**Background**

A national vocational-training agency equips schools that teach first-person-view (FPV) flying and field repair. Each student needs a small quadcopter of the 3.5-inch propeller class, flown by radio from its own video picture. Students crash often and mend what they break. The agency tenders for 1,000 aircraft a year, with spare parts priced singly.

**Goals**

- Carry 115 g: an 85 g battery pack and a 30 g action camera.
- Lift 3.5 N per rotor in short climbs.
- Run on 14.8 V, drawing 470 W at lasting full load, with rotors rated for 38,000 rpm under load.
- Weigh 143 g without pack and action camera.
- Let the pilot set the flight camera by hand anywhere from level to 60° up.
- Fit a case tray 240 mm wide and 200 mm long with the propellers in any position.
- Be repairable with hex keys, a small spanner and a soldering iron.

**Constraints**

- Outdoor use, including damp air, but not rain.
- The schools' packs have four cells, 750 mAh and an XT30 plug.
- Their video sets have a camera 19 mm wide with an M2 thread in each side, and a 5.8 GHz transmitter with M2 threads on a 20 mm square. Control is by a 2.4 GHz receiver.
- Propellers in stock are 88.9 mm across, with a 1.5 mm centre bore and two M2 screws 5 mm apart.
- Replacement motors have M2 threads on a 9 or 12 mm circle.
- Price aim: 330 euros each, without pack.
- The maker is a small machining and moulding shop that also assembles circuit boards. It can't cut fibre laminates, and its printers take only rigid plastics.

# The design

**What four rotors ask of the frame**

Four rotors at 3.5 N give 14 N. I allow 162 g for the aircraft, which with the 115 g payload makes 277 g, or 2.7 N. Full thrust is then 5.2 times the weight, and everything on board feels 14 / 0.277 = 51 m/s². The pack, action camera and video transmitter, 134 g together, press on the roof with about 7 N.

The tray decides the plan. A square layout with 160 mm between opposite motors puts neighbours 113.1 mm apart. The front discs would then reach in to about 12.7 mm from the centre line, where the nose has its columns at 13.5 mm. Spreading a square until the discs clear the nose makes it over 210 mm long, and the tray allows 200. So I turn the arms to 36° from the cross axis. The motors stand 129.4 mm apart across and 94 mm along, and the discs pass the front columns by 5.9 mm. At 35° the spacing along would be 91.8 mm, which leaves stock propellers of damp nylon only 0.7 mm at full speed, so 36° is close to the limit.

**One plate for the arms**

Bolted arms would be cheaper to replace, but they need clamping plates and more screws, which cost mass and money. The price aim decides for a one-piece chassis. Carbon laminate would suit it, but we can't cut it, and buying cut plates works against the price. I take 7075-T6 plate, 3 mm for the chassis and 1.5 mm for the roof, which adds roughly 18 g; the agency has yet to allow that.

Each motor sits where a 6 mm arm and a 4 mm strut meet. The two form a triangle in the plate's plane, so a sideways knock pulls and pushes them instead of bending one bar. For lift I count on the arm alone: 3.5 N × 59.5 mm = 208 N·mm on a 6 × 3 section of 9 mm³ gives 23 MPa, against a yield near 500. It bends about 0.3 mm. That leaves room for grooves 2 mm deep in the underside, while the roots stay solid: at a groove's inner end 3.5 N × 32 mm = 112 N·mm on 5 mm³ gives 22 MPa.

**Direct drive**

For 38,000 rpm on 14.8 V the winding needs more than 2,570 rpm per volt. I choose 3,800, which leaves a third of the voltage for losses. Its torque constant is 30 / (π × 3,800) = 2.5 mN·m per ampere. A stator 14 mm across and 4 mm high is good for 20 mN·m lasting and 33 peak. Four at 20 mN·m draw 32 A, which is the 470 W. I estimate that 3.5 N takes 30,400 rpm and 27 mN·m, so it lies between lasting and peak. A gear stage would only add parts to break.

We buy wound stators, magnets and bearings, and turn the base, cap, ring and shaft. The magnets run 0.18 mm from the stator, so the bearing seats and the cap's rim need close tolerances. Thrust pulls the shaft upwards; a clip and washer pass it to the lower bearing, which bears on a shoulder in the base. The magnets' torque goes through the cap and two M2 screws into the propeller and bypasses the shaft.

We mould the propellers too. Our moulds fill polycarbonate no thinner than 1 mm, and the blades taper from 1.8 to 0.7 mm, so they are nylon. Nylon grows about 1.3% in damp air. Moulded 87.7 mm across, neighbouring discs still clear by 5.2 mm when damp.

**Nose, bay and tail**

Six columns of 25 mm carry the roof. The flight controller takes up 5 mm above the deck, and the transmitter hung from the roof takes 14.5 mm with its spacers. That leaves 5.5 mm between them for components and wires; with 20 mm columns it would be 0.5 mm.

One board carries the flight processor and all four motor bridges. Two stacked boards would cost more and need that 5.5 mm. I turn it by 45°, so each edge faces an arm and takes that motor's three leads. It rides on silicone grommets, on four posts screwed through tapped holes in the chassis.

The camera hangs between two soft cheeks, with an M2 screw each side as pivot and clamp. At 51 m/s² its 9 g, about 5 mm ahead of the pivot, pull with 2.3 mN·m. A screw tension of 20 N, with friction of 0.4 at 1.4 mm radius, holds 11 mN·m on each side. A servo would add mass and cost for something set before take-off.

Cheeks, tail and feet take the knocks, so they are TPU. The printers don't take it, and at these numbers moulds are reasonable anyway. Cheeks and tail have holes 0.2 mm tighter than their columns and need no screws. Two side plates, laser-cut from 2 mm 7075-T6, tie roof to chassis behind the nose. The feet are 3 mm high because the controller's post screws have 2 mm heads under the chassis.

**Building and mending**

Motors go on first, then feet, lead sleeves, controller and capacitor. Columns follow, then the tail with receiver and antennas, the cheeks, side plates and camera. The battery strap is taped across the roof's underside, the transmitter is screwed on below it, and its harness and both coaxial leads have service loops, so this lid can lie beside the frame while they are plugged in. Six screws close it. The battery leads rise through a notch at its rear, and the propellers come last.

For a new motor the student lifts the lid, unsolders three leads and takes out four screws, which are reached through the foot. A new tail also means unsoldering the receiver.

**Against the brief**

- Payload: the lift is ample, at 5.2 times the loaded weight. Without a strap the pack could drop on someone, so a rubber-coated hook-and-loop strap 10 mm wide runs under the roof's waist and round the pack; how firmly the pack sits is to be tested. For the action camera the need is missed: it has no mount and could drop on someone too. The mount must be worked out to suit the camera's shape and fixings, which the agency has yet to name.
- 3.5 N per rotor: to be tested. By my estimate it needs 27 mN·m, so it is for climbs only.
- 14.8 V and 470 W: the motors' rating meets it, subject to a heat test at 20 mN·m, but the plug misses it, as 32 A is over the XT30's nominal 30 A, which some makers allow only briefly. A 750 mAh pack is empty in 84 s at that current, but the plug's warmth must be tested, and the controller holds the pack to 30 A, which its shunt measures. That is 30 × 14.8 = 444 W, and 3.5 N on every rotor takes 4 × 0.027 N·m × 3,183 rad/s = 344 W at the shafts, so whether the losses and the transmitter's 6 W stay under 100 W is to be tested. If they don't, or the agency can't accept 444 W, its packs and the aircraft need a larger plug. Without the limit, all motors at peak draw 53 A, for seconds only.
- 38,000 rpm: not reached standing still, where it would take 27 × (38 / 30.4)² = 42 mN·m. In fast forward flight the propellers unload; to be tested. Whether blades and bells stand that speed isn't shown: their stresses must be worked out, then a rotor spun.
- 143 g: missed. I expect about 162 g with leads and strap, and the aluminium plates are the main cause. Bought carbon plates would give 162 − 18 = 144 g, still 1 g over, and the action camera's mount and a fuse would add to that. Will the agency pay for the plates and allow the rest?
- Camera, 0 to 60°: met, with a stop at each end. Whether the soft cheeks keep the screws' clamping force is to be tested. At steep angles the lens stands above the cheeks, unprotected; cheeks that cover it there must be worked out.
- Tray: met, at 218 × 183 mm with full 88.9 mm propellers, against 240 × 200 mm.
- Hand tools: met, with 1.3 and 1.5 mm hex keys, a 4 mm spanner and the iron, though a motor is replaced whole, because its stator is bonded.
- Damp air: to be tested, both for the propellers' clearance and for the controller, which has no coating over its components; if it fails, it must get one. At full speed each blade may stretch another 0.5 mm.
- Pack's plug, video set and receiver: they fit, with an XT30, 19 mm between the cheeks, M2 holes on a 20 mm square and a drawer for a 10 × 11 × 3 mm receiver. The receiver's antenna lies only 1 mm behind the aluminium deck, so its range is to be tested; if that is short, the tail must hold the antenna farther off.
- Stock propellers: they fit the 1.5 mm pin and the holes 5 mm apart, and at 88.9 mm their discs clear by 5.1 mm. If they are nylon, damp takes about 1.2 mm of that and stretch at full speed up to 1 mm more. With opposite motors 155 mm apart the discs would clear by only 2.2 mm, and the tips could touch. So the motors stand 160 mm apart: 160 × sin 36° − 88.9 − 2.2 leaves 2.9 mm.
- Replacement motors: met on either circle. Barbs that snap over the deck would stand 1.2 mm high under a full round base, and round holes in the foot for the 9 mm circle would foul the screw heads of a 12 mm one. So the foot's barbs snap into counterbores 1.3 mm deep and end 0.1 mm below the deck, and its slots pass the heads on both circles.
- Price: not costed, so the 330 euros aren't shown; the aircraft and each spare must be costed before release. The one-piece chassis, the home-cut aluminium, the single board and the hand-set camera serve it.

Other weak spots remain. A bent arm scraps the chassis, and the agency must say whether it takes so large a spare; I estimate that the rear strut's root yields first, at about 67 N on one motor. With 12 g at its end, an arm rings near 180 Hz, and hover at about 13,300 rpm is 222 turns a second. That is close, so the bells are balanced and vibration must be measured; if it is strong, the arms must be stiffened until they ring well above 222 Hz. The controller, which lies outside the discs, sheds its heat, about 6.5 W at lasting load, only in the air of flight; its temperature there must be measured, and it mustn't run at that load on the bench. There is no switch or fuse; pulling the plug is the last resort. Disarming by radio stops the motors, but a short after a crash could start a fire. Protection against that is missed: the plus lead needs a fuse that carries 30 A in flight and still parts on a short, and its rating and its place in the lead are to be worked out. The model that follows has neither this fuse nor the action camera's mount; both, the costing, and the agency's answers on power, weight and the chassis as a spare, hold up its release.

design.py (build123d, millimetres) builds the pieces and their assembly, and ends with product, the parts list, where each made piece names the folder of its shop programs. Its other words: bodies: what moves as one, the first standing still; joins: how the copies of a body hold; joints: a tree, each at 0 in the pose drawn; holds_by: the pair that keeps a setting, or hand, or load; stops: copies that meet at the end of a range; cables: drawn only; order: each copy with the way it comes from, and how far; show: about six seconds of the product at work; in_place: wound, tied or threaded where it sits; yearly: how many are made in a year; spec: the ratings, loads, sizes and flows of such a product; drives: what moves each axis; tools: tool points with their payload; balances: it walks, flies, swims or balances; tolerances: datums, sizes and fits that matter, by piece. Part 1 of 2:

FILE: design.py
"""3.5-inch FPV quadcopter. The nose points to -y, so the aircraft's left is +x."""
import functools
import math

from build123d import *


# ---- Layout
DIAGONAL = 160
ARM_ANGLE = 36
FOOT_T, CHASSIS_T, COLUMN_L, TOP_T = 3, 3, 25, 1.5
DECK = FOOT_T + CHASSIS_T
ROOF = DECK + COLUMN_L
FRONT_COLUMN, MID_COLUMN, REAR_COLUMN = (13.5, -52), (10, -24.5), (7.3, 40)
COLUMNS = [(side * x, y) for x, y in (FRONT_COLUMN, MID_COLUMN, REAR_COLUMN) for side in (1, -1)]
# name, direction of the arm, angle of a blade, sense seen from above (1: anticlockwise)
ROTORS = [("front left", -ARM_ANGLE, 137, 1), ("front right", 180 + ARM_ANGLE, 157, -1),
          ("rear right", 180 - ARM_ANGLE, 207, 1), ("rear left", ARM_ANGLE, 217, -1)]

# ---- M2 fasteners
M2, M2_PITCH, M2_CLEAR, M2_TAP = 2, 0.4, 2.2, 1.6
BUTTON_D, BUTTON_H, BUTTON_KEY = 3.5, 1.3, 1.3  # button head after ISO 7380
SCREW_L, MOTOR_SCREW_L, CAMERA_SCREW_L, POST_SCREW_L = 7, 5, 4, 12

# ---- Chassis; outlines are the left half, as x, y and corner radius
ARM_W, STRUT_W, INSIDE_R = 6, 4, 1.2
FRONT_STRUT_Y, REAR_STRUT_Y = -31.5, 29.5  # where the struts' centre lines cross the keel line
NOSE = [(6.5, -52, 1.5), (9.5, -55.7, 1.2), (15.3, -55.7, 1.2), (16.6, -54, 1.2), (16.6, -50, 1.5), (13.5, -46.5, 2)]
CHASSIS_BODY = NOSE + [(13.5, -13, 0), (19, -13, 0), (19, -4.5, 1.5), (21.4, -2, 2), (21.4, 2, 2), (19, 4.5, 1.5),
                       (19, 13, 0), (10.7, 13, 0), (10.7, 41.5, 1.2), (9, 43.2, 1.2)]
MOTOR_PAD = [(-12.5, 2, 0), (-3.5, 9.2, 7), (2.6, 8, 5), (5.9, 9.5, 1.2), (10, 4.7, 1.2), (7.2, 0, 4)]  # along and across the arm
MOTOR_PATTERNS = (9, 12)  # M2 motor mounts, circles of 9 and 12
CLIP_RELIEF = 4.6
BOARD_PATTERN, STACK_PATTERN = 26.5, 20  # M2 board mounts, 26.5 x 26.5 and 20 x 20
POST_R = BOARD_PATTERN / math.sqrt(2)
POSTS = [(POST_R, 0), (0, POST_R), (-POST_R, 0), (0, -POST_R)]  # tapped, so the controller's posts stand fast
STACK_HOLES = [(sx * STACK_PATTERN / 2, sy * STACK_PATTERN / 2) for sx in (1, -1) for sy in (1, -1)]
CHASSIS_WINDOWS = [(0, 0, 30, 14, 4), (4.7, -22.5, 4, 9, 1.5), (-4.7, -22.5, 4, 9, 1.5),  # x, y, width, length, radius
                   (0, -41, 15, 15, 3)]
# Pockets in the underside take out some of what aluminium weighs over carbon; the roots of arms and struts stay solid
POCKET_DEEP, POCKET_R = 2, 1.5
CHASSIS_POCKETS = [(5.8, 21.5, 6.6, 14), (-5.8, 21.5, 6.6, 14), (0, -12.5, 14, 5), (0, 39, 9, 5)]  # x, y, width, length
ARM_FLUTE, STRUT_FLUTE = (11, 32, 3.2), (13, 29, 2.2)  # from and to, measured from the motor's axis, and width

# ---- Top plate
TOP_OUTLINE = NOSE + [(13.5, -9, 1.5), (10.7, -6, 1.5), (10.7, 5.5, 1.5), (13, 8, 1.5), (13, 26, 1.5), (10.7, 29, 1.5),
                      (10.7, 42, 1), (9.5, 43.2, 1), (3.4, 43.2, 0.8), (3.4, 35.6, 1.5)]
TOP_EDGE, VENT_X, VENT_W = 0.3, 5.7, 2.5
NOSE_VENTS_Y, LONG_VENTS_Y = (-47.3, -39), (-27.8, -13)
STRAP_SLOT, STRAP_SLOT_Y, STRAP_STEM_Y = (12.6, 3.6), -32.7, -27.5
KEEL_SLOTS_Y, KEEL_SLOT_W = [(-19.7, -5.7), (7.7, 28.7)], 2.3
WAIST_SLOT = [(3.8, -6.2, 0.8), (7, -3.6, 0.8), (7, 7.6, 0.8), (3.8, 5, 0.8)]
TAIL_SLOT = [(4.6, 12.6, 0.8), (8.6, 16.2, 0.8), (8.6, 22, 0.8), (7, 23.8, 0.8), (7, 32.2, 0.8), (4.6, 32.2, 0.8)]

# ---- Battery pad
PAD_T = 2
PAD_OUTLINE = [(4.2, -24.3, 3.8), (4.2, -13.3, 1), (10.5, -6, 1), (10.5, 6, 1), (7.2, 10, 1), (10.8, 14.2, 1),
               (10.8, 30, 1), (5, 35.6, 1)]
TREAD_PITCH, TREAD_SIDE, TREAD_DEEP, TREAD_MARGIN = 2.3, 1, 0.3, 0.25

# ---- Battery strap, in the top plate's waist
STRAP_W, STRAP_T, STRAP_Y, STRAP_R = 10, 1, -0.25, 1
PACK_W, PACK_H = 30, 28  # the pack that the strap is drawn round

# ---- Side plates
SIDE_T, SIDE_X = 2, 10.6
TAB_Y, TAB_L, TAB_PLAY, TAB_RELIEF = -42.6, 12, 0.2, 1.1
SIDE_L, SIDE_WAIST = 14, 2
SIDE_SLOT, SIDE_WINDOW, SIDE_WINDOW_Z = (9, M2_CLEAR), (9, 4), 6.5  # the slot takes a second camera's M2 screws

# ---- Columns
COLUMN_D, COLUMN_CHAMFER, COLUMN_THREAD, COLUMN_DRILL = 3.5, 0.2, 6.2, 7.6  # depths

# ---- Camera and cheeks; profiles are y, z and corner radius
PIVOT_Y, PIVOT_Z = -58.5, DECK + COLUMN_L / 2
TILT, TILT_RANGE = 5, (0, 60)
CAMERA_W = 19  # 19 mm micro camera, M2 in each side
CAMERA_BACK, CAMERA_BOARD_T, CAMERA_COVER_T, CAMERA_NECK, CAMERA_FRONT = 4, 0.6, 2.4, 7, 14.7
CAMERA_THREAD, NECK_D, LOCK_RING_D, LOCK_RING_L, LENS_D, GLASS_D, PUPIL_D = 3, 12.4, 13, 2, 13.8, 11.6, 3
# distance ahead of the pivot, width, height and corner radius of the case
CAMERA_FLAT = [(CAMERA_BOARD_T - CAMERA_BACK, CAMERA_W, CAMERA_W, 1.5), (-1.4, CAMERA_W, CAMERA_W, 1.5), (1.7, CAMERA_W, 16.4, 3.5)]
CAMERA_FUNNEL = [CAMERA_FLAT[-1], (4.3, 15.2, 13.8, 5), (CAMERA_NECK, NECK_D, NECK_D, 6)]
GUARD_GRIP = 0.2  # the soft cheeks and tail are so much tighter than their columns, and taller
GUARD_HOLE, GUARD_TOP = COLUMN_D - GUARD_GRIP, ROOF + GUARD_GRIP
CHEEK_T, CHEEK_WALL, CHEEK_LUG_T, CHEEK_EDGE, CHEEK_RECESS_T = 4.3, 1.8, 2.5, 0.8, 0.6
CHEEK_REAR = TAB_Y - TAB_L / 2 + TAB_PLAY  # presses on the side plate's edge, so that neither swings nor rattles
CHEEK_PROFILE = [(CHEEK_REAR, DECK, 0), (CHEEK_REAR, GUARD_TOP, 0), (-56, GUARD_TOP, 0), (-74.6, 28.6, 7), (-74.6, 16, 5), (-57.5, DECK, 3)]
CHEEK_RECESS = [(-60.8, 27.8, 1), (-72.2, 26.5, 4.8), (-72.2, 17.3, 2.8), (-60.8, 10.7, 1)]
CHEEK_POCKET = [(-47, DECK + CHEEK_LUG_T, 0), (-47, ROOF - CHEEK_LUG_T, 0), (-56, ROOF - CHEEK_LUG_T, 0), (-72.2, 26.5, 4.8),
                (-72.2, 17.3, 2.8), (-57, DECK + CHEEK_LUG_T, 2)]
CHEEK_PLAN = [(CAMERA_W / 2, -76, 0), (CAMERA_W / 2 + CHEEK_T, -76, 0), (CAMERA_W / 2 + CHEEK_T, -61.5, 0), (16.6, -55.5, 2),
              (16.6, -50.3, 1), (15.2, CHEEK_REAR, 0), (CAMERA_W / 2, CHEEK_REAR, 0)]
CHEEK_SLOT_Y, CHEEK_SLOT_L = -64.5, 6
TILT_STOP_L = 2.5  # the two faces of a block behind the camera end its tilt

# ---- Tail mount
TAIL_W, TAIL_RIB_W, TAIL_FRONT, TAIL_FLOOR = 21, 18.4, 36.6, 11.4
TAIL_PROFILE = [(TAIL_FRONT, DECK, 0), (43.5, DECK, 0), (43.5, 3.8, 0), (49.8, 3.8, 9), (58.4, 12.4, 1), (57.6, 14.5, 0), (60.3, 26, 14),
                (58.6, 34.4, 3), (53, 36.4, 3), (49.3, ROOF + TOP_T, 2), (43.5, ROOF + TOP_T, 0), (43.5, GUARD_TOP, 0),
                (TAIL_FRONT, GUARD_TOP, 0), (TAIL_FRONT, 28, 0), (49.5, 28, 1), (52.8, 30, 1.5), (56, 23.5, 5),
                (53.6, TAIL_FLOOR, 2), (TAIL_FRONT, TAIL_FLOOR, 0)]
TAIL_STEP = [(TAIL_W / 2, 50, 0), (TAIL_RIB_W / 2, 52.5, 0), (TAIL_RIB_W / 2, 62, 0), (TAIL_W / 2, 62, 0)]
TAIL_STEP_Z = 14.5
TAIL_WINDOW_W, TAIL_WINDOW_R = 12.6, 1
TAIL_WINDOW = [(50, TAIL_FLOOR + 0.6, 0), (56, TAIL_FLOOR + 0.6, 0), (57.6, 14.5, 0), (62, 14.5, 0), (62, 33.8, 0), (58.5, 33.8, 0),
               (56.5, 29.5, 0), (50, 27.5, 0)]
LEAD_NOTCH_W, LEAD_NOTCH_Y, TAIL_SLIT_W, STEM_SLIT_W = 6.2, 49.5, 2, 1.4  # the notch keeps the leads off the plate's edge
TIE_SLOT, TIE_SLOT_AT = (3.4, 1.2), (54.6, 33.2)
RECEIVER, RECEIVER_Z, RECEIVER_PLAY, CHANNEL_L = (10, 11, 3), 7.2, 0.3, 16  # the drawer grips the receiver by its sides
DIPOLE_L, DIPOLE_D, DIPOLE_AT = 56, 1, (44.7, 5.35)
DIPOLE_HUB_D, DIPOLE_HUB_W, DIPOLE_GROOVE, DIPOLE_WAY = 2.6, 1.6, 1.3, 2  # the chassis closes the groove
STEM_GRIP = 0.3  # by which the tail squeezes the video antenna's soft sleeve

# ---- Feet and wire sleeves
FOOT_PLAN = [(-11.5, 4, 6), (-3.5, 8.6, 6.5), (2.6, 7.4, 5), (5.8, 8.8, 1), (9.2, 4.7, 1), (6.6, 0, 4.5)]  # along and across the arm
FOOT_SOLE_H, FOOT_SOLE_D, FOOT_SOLE_SHIFT = 1.8, (15, 15.6), 0.6
FOOT_BORE = 3.8  # the motor screws' heads pass through the foot and bear on the chassis
PEG_R, PEG_D, PEG_BORE, PEG_BARB, PEG_TIP = 5.7, 2.6, 1.3, 0.3, 1.2  # two hollow pegs snap into the chassis
PEG_SEAT_D, PEG_SEAT_DEEP = 3.5, 1.3  # counterbores in the deck, which keep the barbs clear of any motor's base
SLEEVE_FROM, SLEEVE_L, SLEEVE_W, SLEEVE_H, SLEEVE_WALL, SLEEVE_R = 29.5, 32.5, 6.6, 3.4, 0.5, 0.8
MOTOR_LEAD_D = 1.4
SHRINK_L, SHRINK_W, SHRINK_H, SHRINK_WALL = 8.5, 5.4, 2.8, 0.3

# ---- Motor; heights from the deck
BASE_D, BASE_T, BASE_SCALLOP_D, BASE_SCALLOP_R = 13, 2.4, 5, 6.5
TUBE_D, TUBE_SHOULDER_D, TUBE_BORE, TUBE_TOP, TUBE_LEAD_IN = 6.2, 6.9, 4.2, 9.1, 0.2
BEARING_BORE, BEARING_D, BEARING_W, BEARING_INNER = 2, 5, 2.5, 2.9  # MR52ZZ
BALL_D, BALL_CIRCLE, BEARING_SEAT = 0.8, 3.5, BEARING_D - 0.01
STATOR_D, STATOR_H, STATOR_Z, STATOR_TEETH = 14, 4, 4.8, 9
STATOR_YOKE_D, TOOTH_W, SHOE_T, SLOT_MOUTH, GLUE_GAP = 8.3, 1.2, 0.6, 1.1, 0.04
COIL_T, COIL_FROM, COIL_L = 0.8, 4.3, 1.9
BELL_D, BELL_Z, BELL_H, BELL_CHAMFER = 18.2, 4.4, 6.2, 0.15
RING_WALL = 1  # carries the magnets' flux from pole to pole below the steel's knee
BELL_BORE = BELL_D - 2 * RING_WALL
BELL_TOP = BELL_Z + BELL_H
MAGNETS, MAGNET_T, MAGNET_H, MAGNET_ARC = 12, 0.9, 4.7, 24
CAP_RIM_H, CAP_RIM_BORE, CAP_HUB_D, CAP_TOP, CAP_UNDER = 1.3, 14.4, 9, 12, 9.6
CAP_NAVE_D, CAP_FLOOR = 7.8, 10.2
CAP_TOOTH_W, CAP_TOOTH_H = 0.7, 0.8  # the teeth under the rim space the magnets
CAP_SPOKES, SPOKE_W, SPOKE_END_H, WINDOW_CORNER = 4, 2, 0.7, 0.8  # the spokes' ends are the ring's shoulder
PRESS, RING_PRESS, LEAD_IN, SHAFT_CHAMFER = 0.02, 0.05, 0.3, 0.15
COLLAR_D = 2.8  # the cap is pressed home on the shaft's collar, which lies on the upper bearing's inner ring
SHAFT_D, SHAFT_PIN_D, SHAFT_PIN_L, SHAFT_TAIL = 2, 1.5, 3.5, 1.8  # T-mount: 1.5 pin, two M2 on a circle of 5
JOURNAL_D = BEARING_BORE - 0.01  # slides by hand through both bearings, whose bores are up to 0.008 under size (ISO 492)
PROP_SCREWS = 5
WASHER_D, WASHER_T = 3, 0.3  # chosen in steps of 0.05 to leave 0.05 to 0.15 of end play
CLIP_GROOVE_D, CLIP_D, CLIP_T, CLIP_PLAY = 1.5, 4, 0.4, 0.1  # DIN 6799 1.5
VOLTS, MOTOR_KV, LOADED_RPM, RATED_TORQUE, PEAK_TORQUE = 14.8, 3800, 38000, 0.02, 0.033
MOTOR_AMPS = PEAK_TORQUE * MOTOR_KV * math.pi / 30
RATED_WATTS = round(len(ROTORS) * VOLTS * MOTOR_AMPS * RATED_TORQUE / PEAK_TORQUE, -1)  # what all motors at their rated torque would draw from the pack, which the controller holds to 30 A

# ---- Propeller, 3.5 x 2 x 3
PROP_SIZE, BLADES, HUB_D, HUB_H, HUB_DRAFT = 88.9, 3, 9.8, 5, 0.5
PROP_SWELL = 1.2  # nylon grows so much in damp air: it is moulded smaller, so that neighbouring discs stay clear
PROP_D = PROP_SIZE - PROP_SWELL
HUB_EDGE, HUB_BORE_L, HUB_LEAD_IN = 0.3, 3.7, 0.3  # T-mount: the blind 1.5 bore is a push fit on the pin
BLADE_Z, BLADE_AXIS, BLADE_CAMBER, TIP_R = 2.85, 0.5, 0.014, 3.6
BLADE_EDGE = 0.4  # the round nose and the trailing edge; these and the tip are the thinnest that the mould fills
# radius, leading edge, width in plan, pitch angle, thickness
BLADE = [(3.2, 3, 5.9, 30, 1.8), (7, 4.1, 7.7, 28, 1.5), (11, 5, 9.3, 24, 1.25), (15, 5.4, 9.9, 22.5, 1.1), (20, 5.3, 9.7, 21, 1),
         (25, 5, 9, 18, 0.9), (30, 4.5, 8.1, 15, 0.8), (35, 3.9, 7, 13, 0.75), (40, 3.3, 5.8, 11.5, 0.7), (45, 2.6, 4.4, 10, 0.7)]
# share of the chord from the nose, and of the thickness between the edges' and the greatest
AEROFOIL = [(0, 0), (0.04, 0.45), (0.14, 0.88), (0.3, 1), (0.55, 0.92), (0.8, 0.6), (0.92, 0.32), (1, 0)]

# ---- Flight controller; its own x and y lie 45 degrees round from the aircraft's
BOARD_W, BOARD_T, BOARD_CORNER, BOARD_HOLE, BOARD_TURN = 35, 1.6, 4.5, 3, 45
BOARD_Z = DECK + 3.4
GROMMET_D, GROMMET_H = 4.4, 6.2  # 6.5 before its nut is drawn down
PAD_LINE, PHASE_PITCH, FIRST_PAD = 15.6, 3.9, 8.95  # each motor pad lies over its transistors
MOTOR_PADS_AT = [FIRST_PAD - k * PHASE_PITCH for k in range(3)]
MOTOR_PADS = {"front left": [(s, -PAD_LINE) for s in MOTOR_PADS_AT], "front right": [(-PAD_LINE, s) for s in MOTOR_PADS_AT],
              "rear right": [(-s, PAD_LINE) for s in MOTOR_PADS_AT], "rear left": [(PAD_LINE, -s) for s in MOTOR_PADS_AT]}
BATTERY_PADS, LEAD_HOLE = {"plus": (9.3, 10.7), "minus": (5.2, 15)}, 2.5
CAPACITOR_PADS, LEG_HOLE = [(10.2, 15.9), (8, 15.9)], 0.8  # plus and minus
SIGNAL_PADS = [(-2.9 - 1.8 * k, -16.2) for k in range(5)]
RECEIVER_PADS = [(1.7 + 1.5 * k, 11.4) for k in range(4)]
VIDEO_SOCKET, USB_SOCKET = (-14.4, -6.6), (14.8, 5.9)  # JST SH and micro-B
SOCKET_MOUTH, SOCKET_PITCH, VIDEO_PLUG = 2.7, 1, (1.6, 7, 2.8)  # what stands out of the socket
CAPACITOR_D, CAPACITOR_L, CAPACITOR_PITCH, CAPACITOR_AT = 8, 11.5, 3.5, (-3.5, 24.5)

# ---- Video transmitter and its antenna
VTX_W, VTX_L, VTX_H, VTX_POSTS, VTX_POST_D, VTX_THREAD = 29, 21.5, 12, 25.5, 3.9, 3.5
VTX_SPACER_D, VTX_SPACER_L = 3.6, 2.5
VTX_Z = ROOF - VTX_SPACER_L - VTX_H
VTX_BOARDS_Z, VTX_BOARD_T = (3, 6.6), 1
VTX_EDGE, VTX_EAR, VTX_RIBBON, VTX_USB = 0.7, (4.5, 0.9), (1.6, 15, 2), (8.3, 2.4)  # the ribbon links its boards; USB-C socket
CLAMP_W, CLAMP_T, CLAMP_H = 6, 1.2, 3.4
ANTENNA_AT, ANTENNA_LEAN = (0, 56.1, 35.4), 26
STEM_D, STEM_L, STEM_IN, ANTENNA_NECK, ANTENNA_CAP = 2.3, 27.6, 7, (3.8, 3), (10.2, 12)

# ---- Battery plug, XT30
PLUG_AT, PLUG_LEAN, PLUG_TURN = (-5.5, 45.5, 60), -18, -18
PLUG_W, PLUG_T, PLUG_L, PLUG_REAR, PLUG_WALL, PLUG_PITCH, PLUG_PIN_D = 10.2, 5.2, 11.8, 2.6, 0.6, 5, 2
PLUG_RIBS_Z = (1.2, 1.9)
LEAD_D, LEAD_SHRINK_D, LEAD_SHRINK_L, CUP_L = 2.9, 3.6, 8.5, 3

# ---- Thin leads
WIRE_D, LEG_D, CAMERA_COAX_D, VIDEO_COAX_D, RADIO_COAX_D = 0.7, 0.9, 1.8, 1.2, 0.8
# y, z and radius of the service loops, which let the lid lie beside the frame
HARNESS_LOOP, CAMERA_LOOP, ANTENNA_LOOP = (-39, 19.5, 7), (-34, 19, 7), (24.5, 25, 4.5)

UP = (Align.CENTER, Align.CENTER, Align.MIN)
DOWN = (Align.CENTER, Align.CENTER, Align.MAX)
AFT = (Align.CENTER, Align.MIN, Align.MIN)


# ---- Sketches

def outline(corners):
    """A face through corners (x, y, radius)."""
    with BuildSketch() as sketch:
        Polygon(*[corner[:2] for corner in corners], align=None)
        for x, y, radius in corners:
            if radius:
                fillet(sketch.vertices().sort_by_distance((x, y, 0))[0], radius)
    face = sketch.face()
    return face if face.normal_at().Z > 0 else -face


def mirrored(half):
    return [(-x, y, radius) for x, y, radius in reversed(half)]


def across_arm(half):
    """A face from its half, which ends on the arm's centre line."""
    return outline(half + [(x, -y, radius) for x, y, radius in reversed(half[:-1])])


def sharp_corners(face):
    """The vertices at which the outlines of a face kink."""
    found = []
    for vertex in face.vertices():
        ways = [edge.tangent_at(end) for edge in face.edges() for end in (0, 1) if (edge @ end - Vector(vertex)).length < 1e-5]
        if abs(ways[0].dot(ways[1])) < 0.999:
            found.append(vertex)
    return found


def lengthwise_slot(x, span, width):
    return Pos(x, sum(span) / 2) * SlotOverall(span[1] - span[0], width, rotation=90, mode=Mode.PRIVATE)


def tab_slots():
    """The side plates' slots, with a relief in each corner."""
    with BuildSketch() as sketch:
        with Locations((SIDE_X, TAB_Y), (-SIDE_X, TAB_Y)):
            Rectangle(SIDE_T + TAB_PLAY, TAB_L + TAB_PLAY)
            with GridLocations(0, TAB_L + TAB_PLAY - TAB_RELIEF, 1, 2):
                SlotCenterToCenter(SIDE_T + TAB_PLAY, TAB_RELIEF)
    return sketch.sketch


def pad_slots():
    """The slots that run through battery pad and top plate alike."""
    return [*(lengthwise_slot(0, span, KEEL_SLOT_W) for span in KEEL_SLOTS_Y),
            *(outline(slot) for half in (WAIST_SLOT, TAIL_SLOT) for slot in (half, mirrored(half)))]


def arm_place(angle, z=0):
    """At a motor's axis, with x pointing out along its arm."""
    return Rot(0, 0, angle) * Pos(DIAGONAL / 2, 0, z)


def strut_root(arm):
    return Vector(0, REAR_STRUT_Y if arm.position.Y > 0 else FRONT_STRUT_Y)


def chassis_pockets():
    with BuildSketch() as sketch:
        for x, y, width, length in CHASSIS_POCKETS:
            with Locations((x, y)):
                RectangleRounded(width, length, POCKET_R)
        for arm in (arm_place(angle) for _, angle, _, _ in ROTORS):
            for root, (start, end, width) in ((Vector(), ARM_FLUTE), (strut_root(arm), STRUT_FLUTE)):
                way = (root - arm.position).normalized()
                with Locations(arm.position + way * (start + end) / 2):
                    SlotOverall(end - start, width, rotation=math.degrees(math.atan2(way.Y, way.X)))
    return sketch.sketch


# ---- Frame

def make_chassis():
    pad, body = across_arm(MOTOR_PAD), outline(CHASSIS_BODY + mirrored(CHASSIS_BODY))
    arms = [arm_place(angle) for _, angle, _, _ in ROTORS]
    tabs, pockets = tab_slots(), chassis_pockets()
    with BuildPart() as chassis:
        with BuildSketch() as plan:
            add(body)
            with Locations(arms):
                add(pad)
                Rectangle(DIAGONAL / 2, ARM_W, align=(Align.MAX, Align.CENTER))
            for arm in arms:
                add(SlotCenterPoint((strut_root(arm) + arm.position) / 2, arm.position, STRUT_W, mode=Mode.PRIVATE))
            fillet(sharp_corners(plan.face()), INSIDE_R)
            for x, y, width, length, radius in CHASSIS_WINDOWS:
                with Locations((x, y)):
                    RectangleRounded(width, length, radius, mode=Mode.SUBTRACT)
            with Locations(arms):
                Circle(CLIP_RELIEF / 2, mode=Mode.SUBTRACT)
                with PolarLocations(sum(MOTOR_PATTERNS) / 4, 4, 45):
                    SlotCenterToCenter((MOTOR_PATTERNS[1] - MOTOR_PATTERNS[0]) / 2, M2_CLEAR, mode=Mode.SUBTRACT)
            add(tabs, mode=Mode.SUBTRACT)
        extrude(amount=CHASSIS_T)
        extrude(pockets, POCKET_DEEP, mode=Mode.SUBTRACT)
        with Locations(COLUMNS + STACK_HOLES):
            Hole(M2_CLEAR / 2)
        with Locations(POSTS):
            Hole(M2 / 2)
        with Locations(arms):
            with GridLocations(0, 2 * PEG_R, 1, 2):
                Hole(PEG_D / 2)
                with Locations((0, 0, CHASSIS_T - PEG_SEAT_DEEP)):
                    Cylinder(PEG_SEAT_D / 2, PEG_SEAT_DEEP, align=UP, mode=Mode.SUBTRACT)
    return chassis.part


def make_top_plate():
    plan = outline(TOP_OUTLINE + mirrored(TOP_OUTLINE))
    openings = [*pad_slots(), tab_slots(),
                *(lengthwise_slot(x, NOSE_VENTS_Y, VENT_W) for x in (-VENT_X, 0, VENT_X)),
                *(lengthwise_slot(x, LONG_VENTS_Y, VENT_W) for x in (-VENT_X, VENT_X))]
    stem = lengthwise_slot(0, (STRAP_SLOT_Y, STRAP_STEM_Y), KEEL_SLOT_W)
    with BuildPart() as plate:
        with BuildSketch() as sketch:
            add(plan)
            with Locations((0, STRAP_SLOT_Y)):
                RectangleRounded(*STRAP_SLOT, 0.8, mode=Mode.SUBTRACT)
            add(stem, mode=Mode.SUBTRACT)
            fillet(sharp_corners(sketch.face()), 0.8)
            add(openings, mode=Mode.SUBTRACT)
        extrude(amount=TOP_T)
        chamfer(plate.faces().sort_by(Axis.Z)[-1].outer_wire().edges(), TOP_EDGE)
        with Locations(COLUMNS + STACK_HOLES):
            Hole(M2_CLEAR / 2)
    return plate.part


def make_side_plate():
    """Lies flat: x runs aft and y upward, from the middle of the bay."""
    front, rear, half_h = -TAB_L / 2, SIDE_L - TAB_L / 2, COLUMN_L / 2
    lower = [(front, -half_h, 0), (rear + SIDE_WAIST, -half_h, 0.5), (rear + SIDE_WAIST, 3 - half_h, 2), (rear, 7 - half_h, 3)]
    web = outline(lower + [(x, -y, radius) for x, y, radius in reversed(lower)])
    with BuildPart() as plate:
        with BuildSketch():
            add(web)
            with Locations((0, half_h)):
                Rectangle(TAB_L, TOP_T, align=(Align.CENTER, Align.MIN))
            with Locations((0, -half_h)):
                Rectangle(TAB_L, CHASSIS_T, align=(Align.CENTER, Align.MAX))
            with Locations([((TAB_L + TAB_RELIEF) / 2, y) for y in (half_h, -half_h)]):
                Circle(TAB_RELIEF / 2, mode=Mode.SUBTRACT)
            with Locations((front + SIDE_L / 2, 0)):
                SlotOverall(*SIDE_SLOT, mode=Mode.SUBTRACT)
            with Locations([(front + SIDE_L / 2, y) for y in (SIDE_WINDOW_Z, -SIDE_WINDOW_Z)]):
                RectangleRounded(*SIDE_WINDOW, 1.5, mode=Mode.SUBTRACT)
        extrude(amount=SIDE_T)
    return plate.part


def make_column():
    with BuildPart() as column:
        Cylinder(COLUMN_D / 2, COLUMN_L, align=UP)
        chamfer(column.edges().filter_by(GeomType.CIRCLE), COLUMN_CHAMFER)
        with Locations(Plane.XY.offset(COLUMN_L), -Plane.XY):
            CounterBoreHole(M2_TAP / 2, M2 / 2, COLUMN_THREAD, COLUMN_DRILL)
    return column.part


def tread_spots(plan):
    """The middles of the tread's diamonds that lie wholly on the pad."""
    box, half = plan.bounding_box(), TREAD_PITCH / 2
    rim = Compound(plan.edges())
    spots = [(i * half, j * half) for j in range(int(box.min.Y / half), int(box.max.Y / half) + 1)
             for i in range(int(box.min.X / half), int(box.max.X / half) + 1) if (i + j) % 2 == 0]
    return [spot for spot in spots if plan.is_inside(spot) and rim.distance_to(spot) > TREAD_SIDE / 2 + TREAD_MARGIN]


def make_battery_pad():
    plan, slots = outline(PAD_OUTLINE + mirrored(PAD_OUTLINE)), pad_slots()
    with BuildPart() as pad:
        with BuildSketch() as sketch:
            add(plan)
            add(slots, mode=Mode.SUBTRACT)
        extrude(amount=PAD_T)
        with BuildSketch(Plane.XY.offset(PAD_T)):
            with Locations(tread_spots(sketch.face())):
                Rectangle(TREAD_SIDE, TREAD_SIDE, rotation=45)
        extrude(amount=-TREAD_DEEP, mode=Mode.SUBTRACT)
    return pad.part


def strap_section(grow):
    """Under the roof, out to the pack at 45 degrees and over it; heights from the roof's underside."""
    side, rise, mitre = PACK_W / 2, TOP_T + PAD_T, grow * math.tan(math.pi / 8)
    half = [(side - rise + mitre, -grow, STRAP_R + grow), (side + grow, rise - mitre, STRAP_R + grow),
            (side + grow, rise + PACK_H + grow, STRAP_R + grow)]
    return outline(half + mirrored(half))


def make_battery_strap():
    """Closed round the roof and a pack; its overlap is not drawn."""
    band, room = Plane.XZ * strap_section(STRAP_T), Plane.XZ * strap_section(0)
    with BuildPart() as strap:
        extrude(band, STRAP_W / 2, both=True)
        extrude(room, STRAP_W, both=True, mode=Mode.SUBTRACT)
    return strap.part


@functools.cache
def make_left_cheek():
    profile, pocket, recess, plan = outline(CHEEK_PROFILE), outline(CHEEK_POCKET), outline(CHEEK_RECESS), outline(CHEEK_PLAN)
    inner = Plane.YZ.offset(CAMERA_W / 2)
    back, rear, slope = CAMERA_BACK + CAMERA_COVER_T, CHEEK_REAR, math.tan(math.radians(TILT_RANGE[1] / 2))
    stop = outline([(PIVOT_Y + back, DECK, 0), (rear, DECK, 0), (rear, PIVOT_Z + (rear - PIVOT_Y - 2 * back) * slope, 0),
                    (PIVOT_Y + back, PIVOT_Z - back * slope, 0)])
    with BuildPart() as cheek:
        extrude(inner * profile, 2 * CHEEK_T)
        extrude(plan, ROOF + 1, mode=Mode.INTERSECT)
        fillet([edge for edge in cheek.edges() if edge.bounding_box().max.Y < CHEEK_PLAN[2][1] + 0.1 and edge.bounding_box().size.X < 0.1], CHEEK_EDGE)
        extrude(inner.offset(CHEEK_WALL) * pocket, 2 * CHEEK_T, mode=Mode.SUBTRACT)
        extrude(inner * recess, CHEEK_RECESS_T, mode=Mode.SUBTRACT)
        with BuildSketch(inner):
            with Locations((PIVOT_Y, PIVOT_Z)):
                Circle(M2_CLEAR / 2)
            with Locations((CHEEK_SLOT_Y, PIVOT_Z)):
                SlotOverall(CHEEK_SLOT_L, M2_CLEAR)
        extrude(amount=CHEEK_WALL, mode=Mode.SUBTRACT)
        extrude(inner * stop, -TILT_STOP_L)
        with Locations(FRONT_COLUMN):
            Cylinder(GUARD_HOLE / 2, ROOF + 1, align=UP, mode=Mode.SUBTRACT)
    return cheek.part


def make_right_cheek():
    return mirror(make_left_cheek(), Plane.YZ)


def antenna_place():
    return Pos(ANTENNA_AT) * Rot(-ANTENNA_LEAN, 0, 0)


def tail_window():
    low, high = TAIL_WINDOW[0][1], TAIL_WINDOW[4][1]
    profile = Plane.YZ * outline(TAIL_WINDOW)
    with BuildPart() as room:
        extrude(profile, TAIL_WINDOW_W / 2, both=True)
        with BuildSketch(Plane.XZ):
            with Locations((0, (low + high) / 2)):
                RectangleRounded(TAIL_WINDOW_W, high - low, TAIL_WINDOW_R)
        extrude(amount=-TAIL_WINDOW[4][0], mode=Mode.INTERSECT)
    return room.part


def tail_drawer():
    """The way out for the battery leads, and the receiver's drawer, which is open above."""
    width, length, height = RECEIVER
    with BuildPart() as room:
        with Locations((0, TAIL_FRONT, PIVOT_Z)):
            Box(LEAD_NOTCH_W, LEAD_NOTCH_Y - TAIL_FRONT, COLUMN_L, align=AFT)
        with Locations((0, TAIL_FRONT, RECEIVER_Z)):
            Box(width - GUARD_GRIP, length + RECEIVER_PLAY, height, align=AFT)
            Box(LEAD_NOTCH_W, CHANNEL_L, TAIL_STEP_Z - RECEIVER_Z, align=AFT)
    return room.part


def tail_slit():
    """For the dipole's hub and lead."""
    with BuildPart() as room:
        with Locations((0, DIPOLE_AT[0] - DIPOLE_WAY - DIPOLE_HUB_D / 2 - RECEIVER_PLAY, 0)):
            Box(TAIL_SLIT_W, TAIL_W, TAIL_STEP_Z + 1, align=AFT)
    return room.part


def stem_seat():
    """The video antenna's hole, slit towards the front so that its lead can be laid in."""
    with BuildPart() as room:
        with Locations(antenna_place()):
            Cylinder((STEM_D - STEM_GRIP) / 2, 3 * STEM_IN)
            Box(STEM_SLIT_W, STEM_IN + 2, 3 * STEM_IN, align=(Align.CENTER, Align.MAX, Align.CENTER))
    return room.part


def make_tail_mount():
    profile = Plane.YZ * outline(TAIL_PROFILE)
    steps = [Pos(0, 0, TAIL_STEP_Z) * outline(step) for step in (TAIL_STEP, mirrored(TAIL_STEP))]
    rooms = [tail_window(), tail_drawer(), tail_slit(), stem_seat()]
    with BuildPart() as tail:
        extrude(profile, TAIL_W / 2, both=True)
        extrude(steps, COLUMN_L, mode=Mode.SUBTRACT)
        add(rooms, mode=Mode.SUBTRACT)
        with BuildSketch(Plane.YZ):
            with Locations(DIPOLE_AT):
                Circle(DIPOLE_GROOVE / 2)
                Rectangle(DIPOLE_WAY, DIPOLE_GROOVE, align=(Align.MAX, Align.CENTER))
            with Locations(TIE_SLOT_AT):
                SlotOverall(*TIE_SLOT, rotation=ANTENNA_LEAN)
        extrude(amount=TAIL_W, both=True, mode=Mode.SUBTRACT)
        with Locations(COLUMNS[-2:]):
            Cylinder(GUARD_HOLE / 2, ROOF + 1, align=UP, mode=Mode.SUBTRACT)
    return tail.part


def make_foot():
    plan, peg, bore, seat = across_arm(FOOT_PLAN), PEG_D / 2, PEG_BORE / 2, DECK - PEG_SEAT_DEEP
    section = turned((bore, FOOT_T), (peg, FOOT_T), (peg, seat), (peg + PEG_BARB, seat), (peg + PEG_BARB, seat + PEG_BARB),
                     (peg - 0.1, seat + PEG_TIP), (bore, seat + PEG_TIP))
    barbed = revolve(section, Axis.Z)
    with BuildPart() as foot:
        extrude(Pos(0, 0, FOOT_SOLE_H) * plan, FOOT_T - FOOT_SOLE_H)
        with Locations((-FOOT_SOLE_SHIFT, 0)):
            Cone(FOOT_SOLE_D[0] / 2, FOOT_SOLE_D[1] / 2, FOOT_SOLE_H, align=UP)
        with BuildSketch():
            with PolarLocations(sum(MOTOR_PATTERNS) / 4, 4, 45):
                SlotCenterToCenter((MOTOR_PATTERNS[1] - MOTOR_PATTERNS[0]) / 2, FOOT_BORE)
        extrude(amount=FOOT_T, mode=Mode.SUBTRACT)
        with BuildSketch():  # in the sole the slots run out through the edge
            with PolarLocations(MOTOR_PATTERNS[1] / 2, 4, 45):
                Rectangle(FOOT_BORE, FOOT_BORE, align=(Align.MIN, Align.CENTER))
        extrude(amount=FOOT_SOLE_H, mode=Mode.SUBTRACT)
        with GridLocations(0, 2 * PEG_R, 1, 2):
            Hole(bore)
            add(barbed)
    return foot.part


def make_wire_sleeve():
    with BuildPart() as sleeve:
        with BuildSketch(Plane.YZ):
            RectangleRounded(SLEEVE_W, SLEEVE_H, SLEEVE_R)
            RectangleRounded(SLEEVE_W - 2 * SLEEVE_WALL, SLEEVE_H - 2 * SLEEVE_WALL, SLEEVE_R - SLEEVE_WALL, mode=Mode.SUBTRACT)
        extrude(amount=SLEEVE_L)
    return sleeve.part


# ---- Motor

def turned(*points):
    """A half section through (radius, z), to revolve about z."""
    return Plane.XZ * outline([(r, z, 0) for r, z in points])


def make_motor_base():
    seat, bore, lead = BEARING_SEAT / 2, TUBE_BORE / 2, TUBE_LEAD_IN
    section = turned((seat + LEAD_IN, 0), (BASE_D / 2, 0), (BASE_D / 2, BASE_T), (TUBE_SHOULDER_D / 2, BASE_T), (TUBE_SHOULDER_D / 2, STATOR_Z),
                     (TUBE_D / 2 - GLUE_GAP / 2, STATOR_Z), (TUBE_D / 2 - GLUE_GAP / 2, TUBE_TOP - lead), (TUBE_D / 2 - GLUE_GAP / 2 - lead, TUBE_TOP),
                     (seat + lead, TUBE_TOP), (seat, TUBE_TOP - lead), (seat, TUBE_TOP - BEARING_W), (bore, TUBE_TOP - BEARING_W),
                     (bore, BEARING_W), (seat, BEARING_W), (seat, LEAD_IN))
    with BuildPart() as base:
        revolve(section, Axis.Z)
        with PolarLocations(BASE_SCALLOP_R, 4):
            Cylinder(BASE_SCALLOP_D / 2, BASE_T, align=UP, mode=Mode.SUBTRACT)
        with PolarLocations(MOTOR_PATTERNS[0] / 2, 4, 45):
            Cylinder(M2 / 2, BASE_T, align=UP, mode=Mode.SUBTRACT)
    return base.part


def cap_window(reach=CAP_RIM_BORE / 2):
    """The room between two spokes, about the x axis, from the hub out to reach."""
    with BuildSketch() as sketch:
        Circle(reach)
        Circle(CAP_HUB_D / 2, mode=Mode.SUBTRACT)
        for turn in (45, -45):
            Rectangle(3 * reach, SPOKE_W, rotation=turn, mode=Mode.SUBTRACT)
        fillet(sketch.vertices(), WINDOW_CORNER)
    return sketch.faces().sort_by(Axis.X)[-1]


def make_bell_cap():
    rim, bore, lead, seat = (BELL_BORE + RING_PRESS) / 2, SHAFT_D / 2, LEAD_IN, BELL_TOP - CAP_RIM_H
    section = turned((bore, CAP_UNDER + SHAFT_CHAMFER), (bore + SHAFT_CHAMFER, CAP_UNDER), (CAP_NAVE_D / 2, CAP_UNDER), (CAP_NAVE_D / 2, CAP_FLOOR),
                     (CAP_RIM_BORE / 2, CAP_FLOOR), (CAP_RIM_BORE / 2, seat - CAP_TOOTH_H), (rim - lead, seat - CAP_TOOTH_H),
                     (rim, seat - CAP_TOOTH_H + lead), (rim, BELL_TOP), (BELL_D / 2, BELL_TOP), (BELL_D / 2, BELL_TOP + SPOKE_END_H),
                     (CAP_HUB_D / 2, CAP_TOP), (bore, CAP_TOP))
    window, sector = cap_window(), cap_window(BELL_D / 2 + 2)
    with BuildPart() as cap:
        revolve(section, Axis.Z)
        with BuildSketch(Plane.XY.offset(BELL_TOP - BELL_CHAMFER)):
            with PolarLocations(0, CAP_SPOKES):
                add(sector)
        extrude(amount=CAP_TOP, mode=Mode.SUBTRACT)
        with BuildSketch():
            with PolarLocations(0, CAP_SPOKES):
                add(window)
        extrude(amount=CAP_TOP, mode=Mode.SUBTRACT)
        with BuildSketch(Plane.XY.offset(seat)):
            Circle(BELL_D / 2)
            with PolarLocations(rim, MAGNETS):
                Rectangle(4 * MAGNET_T, CAP_TOOTH_W, mode=Mode.SUBTRACT)
        extrude(amount=-CAP_TOOTH_H, mode=Mode.SUBTRACT)
        with GridLocations(0, PROP_SCREWS, 1, 2):
            Cylinder(M2 / 2, CAP_TOP, align=UP, mode=Mode.SUBTRACT)
    return cap.part


def make_rotor_ring():
    with BuildPart() as ring:
        with BuildSketch(Plane.XY.offset(BELL_Z)):
            Circle(BELL_D / 2)
            Circle(BELL_BORE / 2, mode=Mode.SUBTRACT)
        extrude(amount=BELL_H)
        chamfer(ring.edges().filter_by(GeomType.CIRCLE), BELL_CHAMFER)
    return ring.part


def make_shaft():
    journal, seat, pin, groove, lead = JOURNAL_D / 2, (SHAFT_D + PRESS) / 2, SHAFT_PIN_D / 2, CLIP_GROOVE_D / 2, SHAFT_CHAMFER
    low, high, tip = -WASHER_T - CLIP_T - CLIP_PLAY, -WASHER_T, CAP_TOP + SHAFT_PIN_L
    section = turned((0, -SHAFT_TAIL), (journal - lead, -SHAFT_TAIL), (journal, -SHAFT_TAIL + lead), (journal, low), (groove, low), (groove, high),
                     (journal, high), (journal, TUBE_TOP), (COLLAR_D / 2, TUBE_TOP), (COLLAR_D / 2, CAP_UNDER), (seat, CAP_UNDER),
                     (seat, CAP_TOP - LEAD_IN), (pin, CAP_TOP), (pin, tip - lead), (pin - lead, tip), (0, tip))
    with BuildPart() as shaft:
        revolve(section, Axis.Z)
    return shaft.part


def make_stator_core():
    with BuildPart() as core:
        with BuildSketch(Plane.XY.offset(STATOR_Z)):
            Circle(STATOR_D / 2)
            Circle(STATOR_D / 2 - SHOE_T, mode=Mode.SUBTRACT)
            with PolarLocations(STATOR_D / 2, STATOR_TEETH, 180 / STATOR_TEETH):
                Rectangle(3 * SHOE_T, SLOT_MOUTH, mode=Mode.SUBTRACT)
            with PolarLocations(0, STATOR_TEETH):
                Rectangle(STATOR_D / 2 - SHOE_T / 2, TOOTH_W, align=(Align.MIN, Align.CENTER))
            Circle(STATOR_YOKE_D / 2)
            Circle(TUBE_D / 2, mode=Mode.SUBTRACT)
        extrude(amount=STATOR_H)
    return core.part


def make_stator_winding():
    """Nine coils, each three turns of wire wide, linked by their crossovers under the yoke."""
    turn = COIL_L / 3
    with BuildPart() as coil:
        with BuildSketch(Plane.YZ.offset(COIL_FROM)):
            RectangleRounded(TOOTH_W + 2 * COIL_T, STATOR_H + 2 * COIL_T, 1.3)
        extrude(amount=COIL_L)
        with BuildSketch(Plane.YZ.offset(COIL_FROM + turn)):
            RectangleRounded(TOOTH_W + 2 * COIL_T + 0.4, STATOR_H + 2 * COIL_T + 0.4, 1.5)
        extrude(amount=turn)
        Box(STATOR_D, TOOTH_W, STATOR_H, mode=Mode.SUBTRACT)
    with BuildPart() as winding:
        with Locations((0, 0, STATOR_Z + STATOR_H / 2)):
            with PolarLocations(0, STATOR_TEETH):
                add(coil.part)
        with BuildSketch(Plane.XY.offset(STATOR_Z - COIL_T - 0.3)):
            Circle(COIL_FROM + 0.4)
            Circle(COIL_FROM - 0.2, mode=Mode.SUBTRACT)
        extrude(amount=0.6)
    return winding.part


def make_magnet():
    outer, top = (BELL_BORE - GLUE_GAP) / 2, BELL_TOP - CAP_RIM_H
    section = turned((outer - MAGNET_T, top - MAGNET_H), (outer, top - MAGNET_H), (outer, top), (outer - MAGNET_T, top))
    with BuildPart() as magnet:
        revolve(section, Axis.Z, MAGNET_ARC)
    return magnet.part


def tube(outer, bore, length):
    with BuildPart() as ring:
        Cylinder(outer / 2, length, align=UP)
        Hole(bore / 2)
    return ring.part


def make_bearing_outer():
    """With its shields."""
    with BuildPart() as ring:
        Cylinder(BEARING_D / 2, BEARING_W, align=UP)
        Hole(BEARING_INNER / 2 + 0.1)
        with Locations((0, 0, BEARING_W / 2)):
            Torus(BALL_CIRCLE / 2, BALL_D / 2 + 0.02, mode=Mode.SUBTRACT)
    return ring.part


def make_bearing_inner():
    """With its row of balls."""
    with BuildPart() as ring:
        Cylinder(BEARING_INNER / 2, BEARING_W, align=UP)
        with Locations((0, 0, BEARING_W / 2)):
            Torus(BALL_CIRCLE / 2, BALL_D / 2)
        Hole(BEARING_BORE / 2)
    return ring.part


def make_shaft_washer():
    return tube(WASHER_D, SHAFT_D + 0.05, WASHER_T)


def make_shaft_clip():
    with BuildPart() as clip:
        with BuildSketch():
            Circle(CLIP_D / 2)
            Circle(CLIP_GROOVE_D / 2, mode=Mode.SUBTRACT)
            Polygon((0, -0.64), (0.7, -0.64), (2, -1.1), (2, 1.1), (0.7, 0.64), (0, 0.64), align=None, mode=Mode.SUBTRACT)
        extrude(amount=CLIP_T)
    return clip.part


def make_motor_lead_shrink():
    with BuildPart() as shrink:
        with BuildSketch(Plane.YZ):
            SlotOverall(SHRINK_W, SHRINK_H)
            SlotOverall(SHRINK_W - 2 * SHRINK_WALL, SHRINK_H - 2 * SHRINK_WALL, mode=Mode.SUBTRACT)
        extrude(amount=SHRINK_L)
    return shrink.part


# ---- Propellers

def camber_z(y, pitch):
    """Height of a blade's mean surface at y across it."""
    return BLADE_Z + (y - BLADE_AXIS) * math.tan(math.radians(pitch)) - BLADE_CAMBER * (y - BLADE_AXIS) ** 2


def blade_section(radius, lead, width, pitch, thick):
    nose = lead - BLADE_EDGE / 2
    stations = [(nose - at * (width - BLADE_EDGE / 2), BLADE_EDGE + full * (thick - BLADE_EDGE)) for at, full in AEROFOIL]
    with BuildSketch(Plane.YZ.offset(radius)) as section:
        with BuildLine():
            skins = [Spline([(y, camber_z(y, pitch) + side * depth / 2) for y, depth in stations]) for side in (1, -1)]
            ThreePointArc(skins[0] @ 0, (lead, camber_z(nose, pitch)), skins[1] @ 0)
            Line(skins[0] @ 1, skins[1] @ 1)
        make_face()
    return section.sketch.face()


@functools.cache
def make_propeller_ccw():
    sections = [blade_section(*row) for row in BLADE]
    tip = outline([(0, -HUB_D, 0), (PROP_D / 2 - 0.3, -HUB_D, 0), (PROP_D / 2, 3.1, TIP_R), (BLADE[-4][0], HUB_D * 0.7, 0), (0, HUB_D, 0)])
    with BuildPart() as blade:
        loft(sections)
        extrude(Pos(0, 0, -HUB_H) * tip, 3 * HUB_H, mode=Mode.INTERSECT)
    with BuildPart() as propeller:
        Cone(HUB_D / 2, HUB_D / 2 - HUB_H * math.tan(math.radians(HUB_DRAFT)), HUB_H, align=UP)
        fillet(propeller.edges().sort_by(Axis.Z)[-1], HUB_EDGE)
        with PolarLocations(0, BLADES):
            add(blade.part)
        Cylinder(SHAFT_PIN_D / 2, HUB_BORE_L, align=UP, mode=Mode.SUBTRACT)
        Cone(SHAFT_PIN_D / 2 + HUB_LEAD_IN, SHAFT_PIN_D / 2, HUB_LEAD_IN, align=UP, mode=Mode.SUBTRACT)
        with GridLocations(0, PROP_SCREWS, 1, 2):
            Hole(M2_CLEAR / 2)
    return propeller.part


def make_propeller_cw():
    return mirror(make_propeller_ccw(), Plane.XZ)

# ---- Electronics

def make_flight_controller():
    with BuildPart() as board:
        with BuildSketch() as sketch:
            Rectangle(BOARD_W, BOARD_W)
            chamfer(sketch.vertices(), BOARD_CORNER)
        extrude(amount=BOARD_T)
        with GridLocations(BOARD_PATTERN, BOARD_PATTERN, 2, 2):
            Hole(BOARD_HOLE / 2)
        with Locations(*BATTERY_PADS.values()):
            Hole(LEAD_HOLE / 2)
        with Locations(CAPACITOR_PADS):
            Hole(LEG_HOLE / 2)
    return board.part


def make_video_plug():
    length, width, height = VIDEO_PLUG
    with BuildPart() as plug:
        Box(length, width, height, align=(Align.MAX, Align.CENTER, Align.MIN))
        with BuildSketch(Plane.YZ.offset(-length)):
            with Locations((0, height / 2)):
                with GridLocations(SOCKET_PITCH, 0, 4, 1):
                    Rectangle(WIRE_D + 0.1, 1.4)
        extrude(amount=length / 2, mode=Mode.SUBTRACT)
    return plug.part


def make_grommet():
    low, high = BOARD_Z - DECK, BOARD_Z - DECK + BOARD_T
    section = turned((M2 / 2, 0), (GROMMET_D / 2, 0), (GROMMET_D / 2, low), (BOARD_HOLE / 2, low), (BOARD_HOLE / 2, high),
                     (GROMMET_D / 2, high), (GROMMET_D / 2, GROMMET_H), (M2 / 2, GROMMET_H))
    with BuildPart() as grommet:
        revolve(section, Axis.Z)
    return grommet.part


def make_capacitor():
    with BuildPart() as can:
        Cylinder(CAPACITOR_D / 2, CAPACITOR_L, align=UP)
        fillet(can.edges().filter_by(GeomType.CIRCLE), 0.5)
        with Locations((0, 0, 2)):
            Torus(CAPACITOR_D / 2 + 0.3, 0.6, mode=Mode.SUBTRACT)
    return can.part


def make_transmitter_case():
    """Two heat spreaders, and between its boards a screen, joined by four posts."""
    low, high = VTX_BOARDS_Z
    with BuildPart() as case:
        for z, height, inset in ((0, low, 0), (low + VTX_BOARD_T, high - low - VTX_BOARD_T, 1.5), (high + VTX_BOARD_T, VTX_H - high - VTX_BOARD_T, 0.6)):
            with BuildSketch(Plane.XY.offset(z)):
                RectangleRounded(VTX_W - inset, VTX_L - 2, 1.5)
                RectangleRounded(VTX_L + 2, VTX_W - inset, 3)
            extrude(amount=height)
        chamfer(case.faces().sort_by(Axis.Z)[-1].edges(), VTX_EDGE)
        with Locations((VTX_W / 2 - 0.3, 0, (low + VTX_BOARD_T + high) / 2)):
            Box(*VTX_RIBBON)
        with BuildSketch(Plane.YZ.offset(VTX_W / 2)):
            with Locations((0, low / 2)):
                SlotOverall(*VTX_USB)
                Rectangle(VTX_USB[0] - 1.7, 0.7, mode=Mode.SUBTRACT)
        extrude(amount=-3, mode=Mode.SUBTRACT)
        with Locations((0, 0, 1.5)):
            with GridLocations(VTX_POSTS, VTX_POSTS, 2, 2):
                Cylinder(VTX_POST_D / 2, VTX_H - 3, align=UP)
                with Locations((0, 0, 0), (0, 0, VTX_H - 3 - VTX_EAR[1])):
                    Cylinder(VTX_EAR[0] / 2, VTX_EAR[1], align=UP)
                Cylinder(M2 / 2 - 0.2, VTX_H, align=UP, mode=Mode.SUBTRACT)
        with Locations((0, 0, VTX_H)):
            with Locations(STACK_HOLES):
                Hole(M2 / 2, VTX_THREAD + 0.5)
            with GridLocations(0, 2, 1, 6):
                Box(STACK_PATTERN - 4, 0.6, 0.5, align=DOWN, mode=Mode.SUBTRACT)
    return case.part


def make_transmitter_board():
    with BuildPart() as board:
        with BuildSketch():
            RectangleRounded(VTX_W, VTX_W, 1)
            with GridLocations(VTX_POSTS, VTX_POSTS, 2, 2):
                Circle(VTX_POST_D / 2 + 0.4)
                Circle(VTX_POST_D / 2, mode=Mode.SUBTRACT)
        extrude(amount=VTX_BOARD_T)
    return board.part


def make_cable_clamp():
    """On the transmitter's edge, over the plug of a coaxial lead."""
    with BuildPart() as clamp:
        with BuildSketch(Plane.XZ):
            RectangleRounded(CLAMP_W, CLAMP_H, 0.6)
            Circle(CAMERA_COAX_D / 2, mode=Mode.SUBTRACT)
        extrude(amount=CLAMP_T)
    return clamp.part


def make_transmitter_spacer():
    return tube(VTX_SPACER_D, M2_CLEAR, VTX_SPACER_L)


def make_antenna_stem():
    """The soft sleeve round the antenna's coaxial lead."""
    with BuildPart() as stem:
        with Locations((0, 0, -STEM_IN)):
            Cylinder(STEM_D / 2, STEM_IN + STEM_L, align=UP)
        Hole(VIDEO_COAX_D / 2)
    return stem.part


def make_antenna_cap():
    with BuildPart() as cap:
        with Locations((0, 0, STEM_L + ANTENNA_NECK[1])):
            Cylinder(ANTENNA_CAP[0] / 2, ANTENNA_CAP[1], align=UP)
        fillet(cap.edges().filter_by(GeomType.CIRCLE), 0.8)
        with Locations((0, 0, STEM_L)):
            Cylinder(ANTENNA_NECK[0] / 2, ANTENNA_NECK[1], align=UP)
        chamfer(cap.edges().filter_by(GeomType.CIRCLE).sort_by(Axis.Z)[0], 0.4)
    return cap.part


def make_receiver():
    with BuildPart() as receiver:
        Box(*RECEIVER, align=AFT)
        fillet(receiver.edges().filter_by(Axis.Y), 0.8)
    return receiver.part


def make_dipole():
    with BuildPart() as dipole:
        Cylinder(DIPOLE_D / 2, DIPOLE_L, rotation=(0, 90, 0))
        Cylinder(DIPOLE_HUB_D / 2, DIPOLE_HUB_W, rotation=(0, 90, 0))
    return dipole.part


def make_camera_case():
    """About the pivot, looking to -y."""
    with BuildPart() as case:
        for rows in (CAMERA_FLAT, CAMERA_FUNNEL):
            for ahead, width, height, radius in rows:
                with BuildSketch(Plane.XZ.offset(ahead)):
                    RectangleRounded(width, height, radius)
            loft(ruled=rows is CAMERA_FLAT)
        with Locations(Plane.YZ.offset(CAMERA_W / 2), (-Plane.YZ).offset(CAMERA_W / 2)):
            Hole(M2 / 2, CAMERA_THREAD)
    return case.part


def make_camera_board():
    """The sensor's board shows its plated edge between case and cover."""
    with BuildPart() as board:
        with BuildSketch(Plane.XZ.offset(-CAMERA_BACK)):
            RectangleRounded(CAMERA_W - 0.2, CAMERA_W - 0.2, 1.5)
        extrude(amount=CAMERA_BOARD_T)
    return board.part


def make_camera_cover():
    with BuildPart() as cover:
        with BuildSketch(Plane.XZ.offset(-CAMERA_BACK)):
            RectangleRounded(CAMERA_W - 0.4, CAMERA_W - 0.4, 1.5)
        extrude(amount=-CAMERA_COVER_T)
        chamfer(cover.edges().group_by(Axis.Y)[-1], 0.6)
    return cover.part


def make_camera_lens():
    with BuildPart() as lens:
        with BuildSketch(Plane.XZ.offset(CAMERA_NECK + LOCK_RING_L + 0.4)):
            Circle(LENS_D / 2)
        extrude(amount=CAMERA_FRONT - CAMERA_NECK - LOCK_RING_L - 0.4)
        fillet(lens.edges().filter_by(GeomType.CIRCLE), 0.6)
        with BuildSketch(Plane.XZ.offset(CAMERA_NECK)):
            Circle(LOCK_RING_D / 2)
            with PolarLocations(LOCK_RING_D / 2, 40):
                Rectangle(0.4, 0.4, rotation=45, mode=Mode.SUBTRACT)
        extrude(amount=LOCK_RING_L)
        with BuildSketch(Plane.XZ.offset(CAMERA_NECK)):
            Circle(NECK_D / 2 - 0.5)
        extrude(amount=LOCK_RING_L + 1)
        with BuildSketch(Plane.XZ.offset(CAMERA_FRONT)):
            Circle(GLASS_D / 2)
        extrude(amount=-1, mode=Mode.SUBTRACT)
        with Locations(Plane.XZ.offset(CAMERA_FRONT - 1)):
            Cone(PUPIL_D / 2 + 0.5, GLASS_D / 2 - 0.6, 1, align=DOWN, mode=Mode.SUBTRACT)
            Cylinder(PUPIL_D / 2, 2, align=DOWN, mode=Mode.SUBTRACT)
    return lens.part


def make_camera_glass():
    with BuildPart() as glass:
        with BuildSketch():
            with BuildLine():
                rim = Polyline((0, -CAMERA_FRONT - 0.5), (0, -CAMERA_FRONT + 1), (GLASS_D / 2, -CAMERA_FRONT + 1), (GLASS_D / 2, -CAMERA_FRONT + 0.5))
                TangentArc(rim @ 0, rim @ 1, tangent=(1, 0))
            make_face()
        revolve(axis=Axis.Y)
    return glass.part


def plug_place():
    return Pos(PLUG_AT) * Rot(0, PLUG_LEAN, 0) * Rot(0, 0, PLUG_TURN)


def plug_section(grow):
    """XT30: square at the plus end, keyed by two bevels at the minus end."""
    x, y = PLUG_W / 2 + grow, PLUG_T / 2 + grow
    return outline([(x, -y, 0.4), (x, y, 0.4), (1.5 - x, y, 0.4), (-x, y - 1.5, 0.4), (-x, 1.5 - y, 0.4), (1.5 - x, -y, 0.4)])


def make_battery_plug():
    shroud, grip, rib, mouth = plug_section(0), plug_section(-0.4), plug_section(-0.15), plug_section(-PLUG_WALL)
    with BuildPart() as plug:
        extrude(shroud, 0.8)
        extrude(grip, PLUG_REAR)
        extrude([Pos(0, 0, z) * rib for z in PLUG_RIBS_Z], 0.3)
        extrude(Pos(0, 0, PLUG_REAR) * shroud, PLUG_L - PLUG_REAR)
        extrude(Pos(0, 0, PLUG_REAR + 2) * mouth, PLUG_L, mode=Mode.SUBTRACT)
        with GridLocations(PLUG_PITCH, 0, 2, 1):
            Hole(PLUG_PIN_D / 2)
    return plug.part


def make_plug_pin():
    with BuildPart() as pin:
        Cylinder(PLUG_PIN_D / 2, PLUG_L - 0.6, align=UP)
        fillet(pin.edges().sort_by(Axis.Z)[-1], 0.7)
        with Locations((0, 0, PLUG_L)):
            with PolarLocations(0, 2, angular_range=180):
                Box(0.25, PLUG_PIN_D, 4, align=DOWN, mode=Mode.SUBTRACT)
        Cylinder(LEAD_D / 2, CUP_L, align=DOWN)
    return pin.part


def make_battery_lead_shrink():
    return tube(LEAD_SHRINK_D, LEAD_D, LEAD_SHRINK_L)


# ---- Fasteners

def socket_screw(length, head, key):
    with BuildPart() as screw:
        revolve(head, Axis.Z)
        with BuildSketch(screw.faces().sort_by(Axis.Z)[-1]):
            RegularPolygon(key / 2, 6, major_radius=False)
        extrude(amount=-0.9, mode=Mode.SUBTRACT)
        Cylinder(M2 / 2, length, align=DOWN)
        chamfer(screw.edges().filter_by(GeomType.CIRCLE).sort_by(Axis.Z)[0], 0.24)
    return screw.part


def button_screw(length):
    head = outline([(0, 0, 0), (BUTTON_D / 2, 0, 0), (BUTTON_D / 2, BUTTON_H, 0.85), (0, BUTTON_H, 0)])
    return socket_screw(length, Plane.XZ * head, BUTTON_KEY)


def make_post_screw():
    return socket_screw(POST_SCREW_L, turned((0, 0), (1.9, 0), (1.9, 1.8), (1.75, 2), (0, 2)), 1.5)


def make_lock_nut():
    with BuildPart() as nut:
        with BuildSketch():
            RegularPolygon(2, 6, major_radius=False)
        extrude(amount=1.6)
        Cylinder(1.9, 2.2, align=UP)
        fillet(nut.edges().sort_by(Axis.Z)[-1], 0.3)
        Hole(M2 / 2)
    return nut.part


# ---- Places

MOTORS = [arm_place(angle, DECK) for _, angle, _, _ in ROTORS]
BELLS = [Pos(motor.position) * Rot(0, 0, blade) for motor, (_, _, blade, _) in zip(MOTORS, ROTORS)]
BOARD = Pos(0, 0, BOARD_Z) * Rot(0, 0, BOARD_TURN)
SOCKET = BOARD * Pos(VIDEO_SOCKET[0] - SOCKET_MOUTH, VIDEO_SOCKET[1], BOARD_T + 0.1)
CAPACITOR = Pos(*CAPACITOR_AT, DECK + CAPACITOR_D / 2) * Rot(-90, 0, 0)
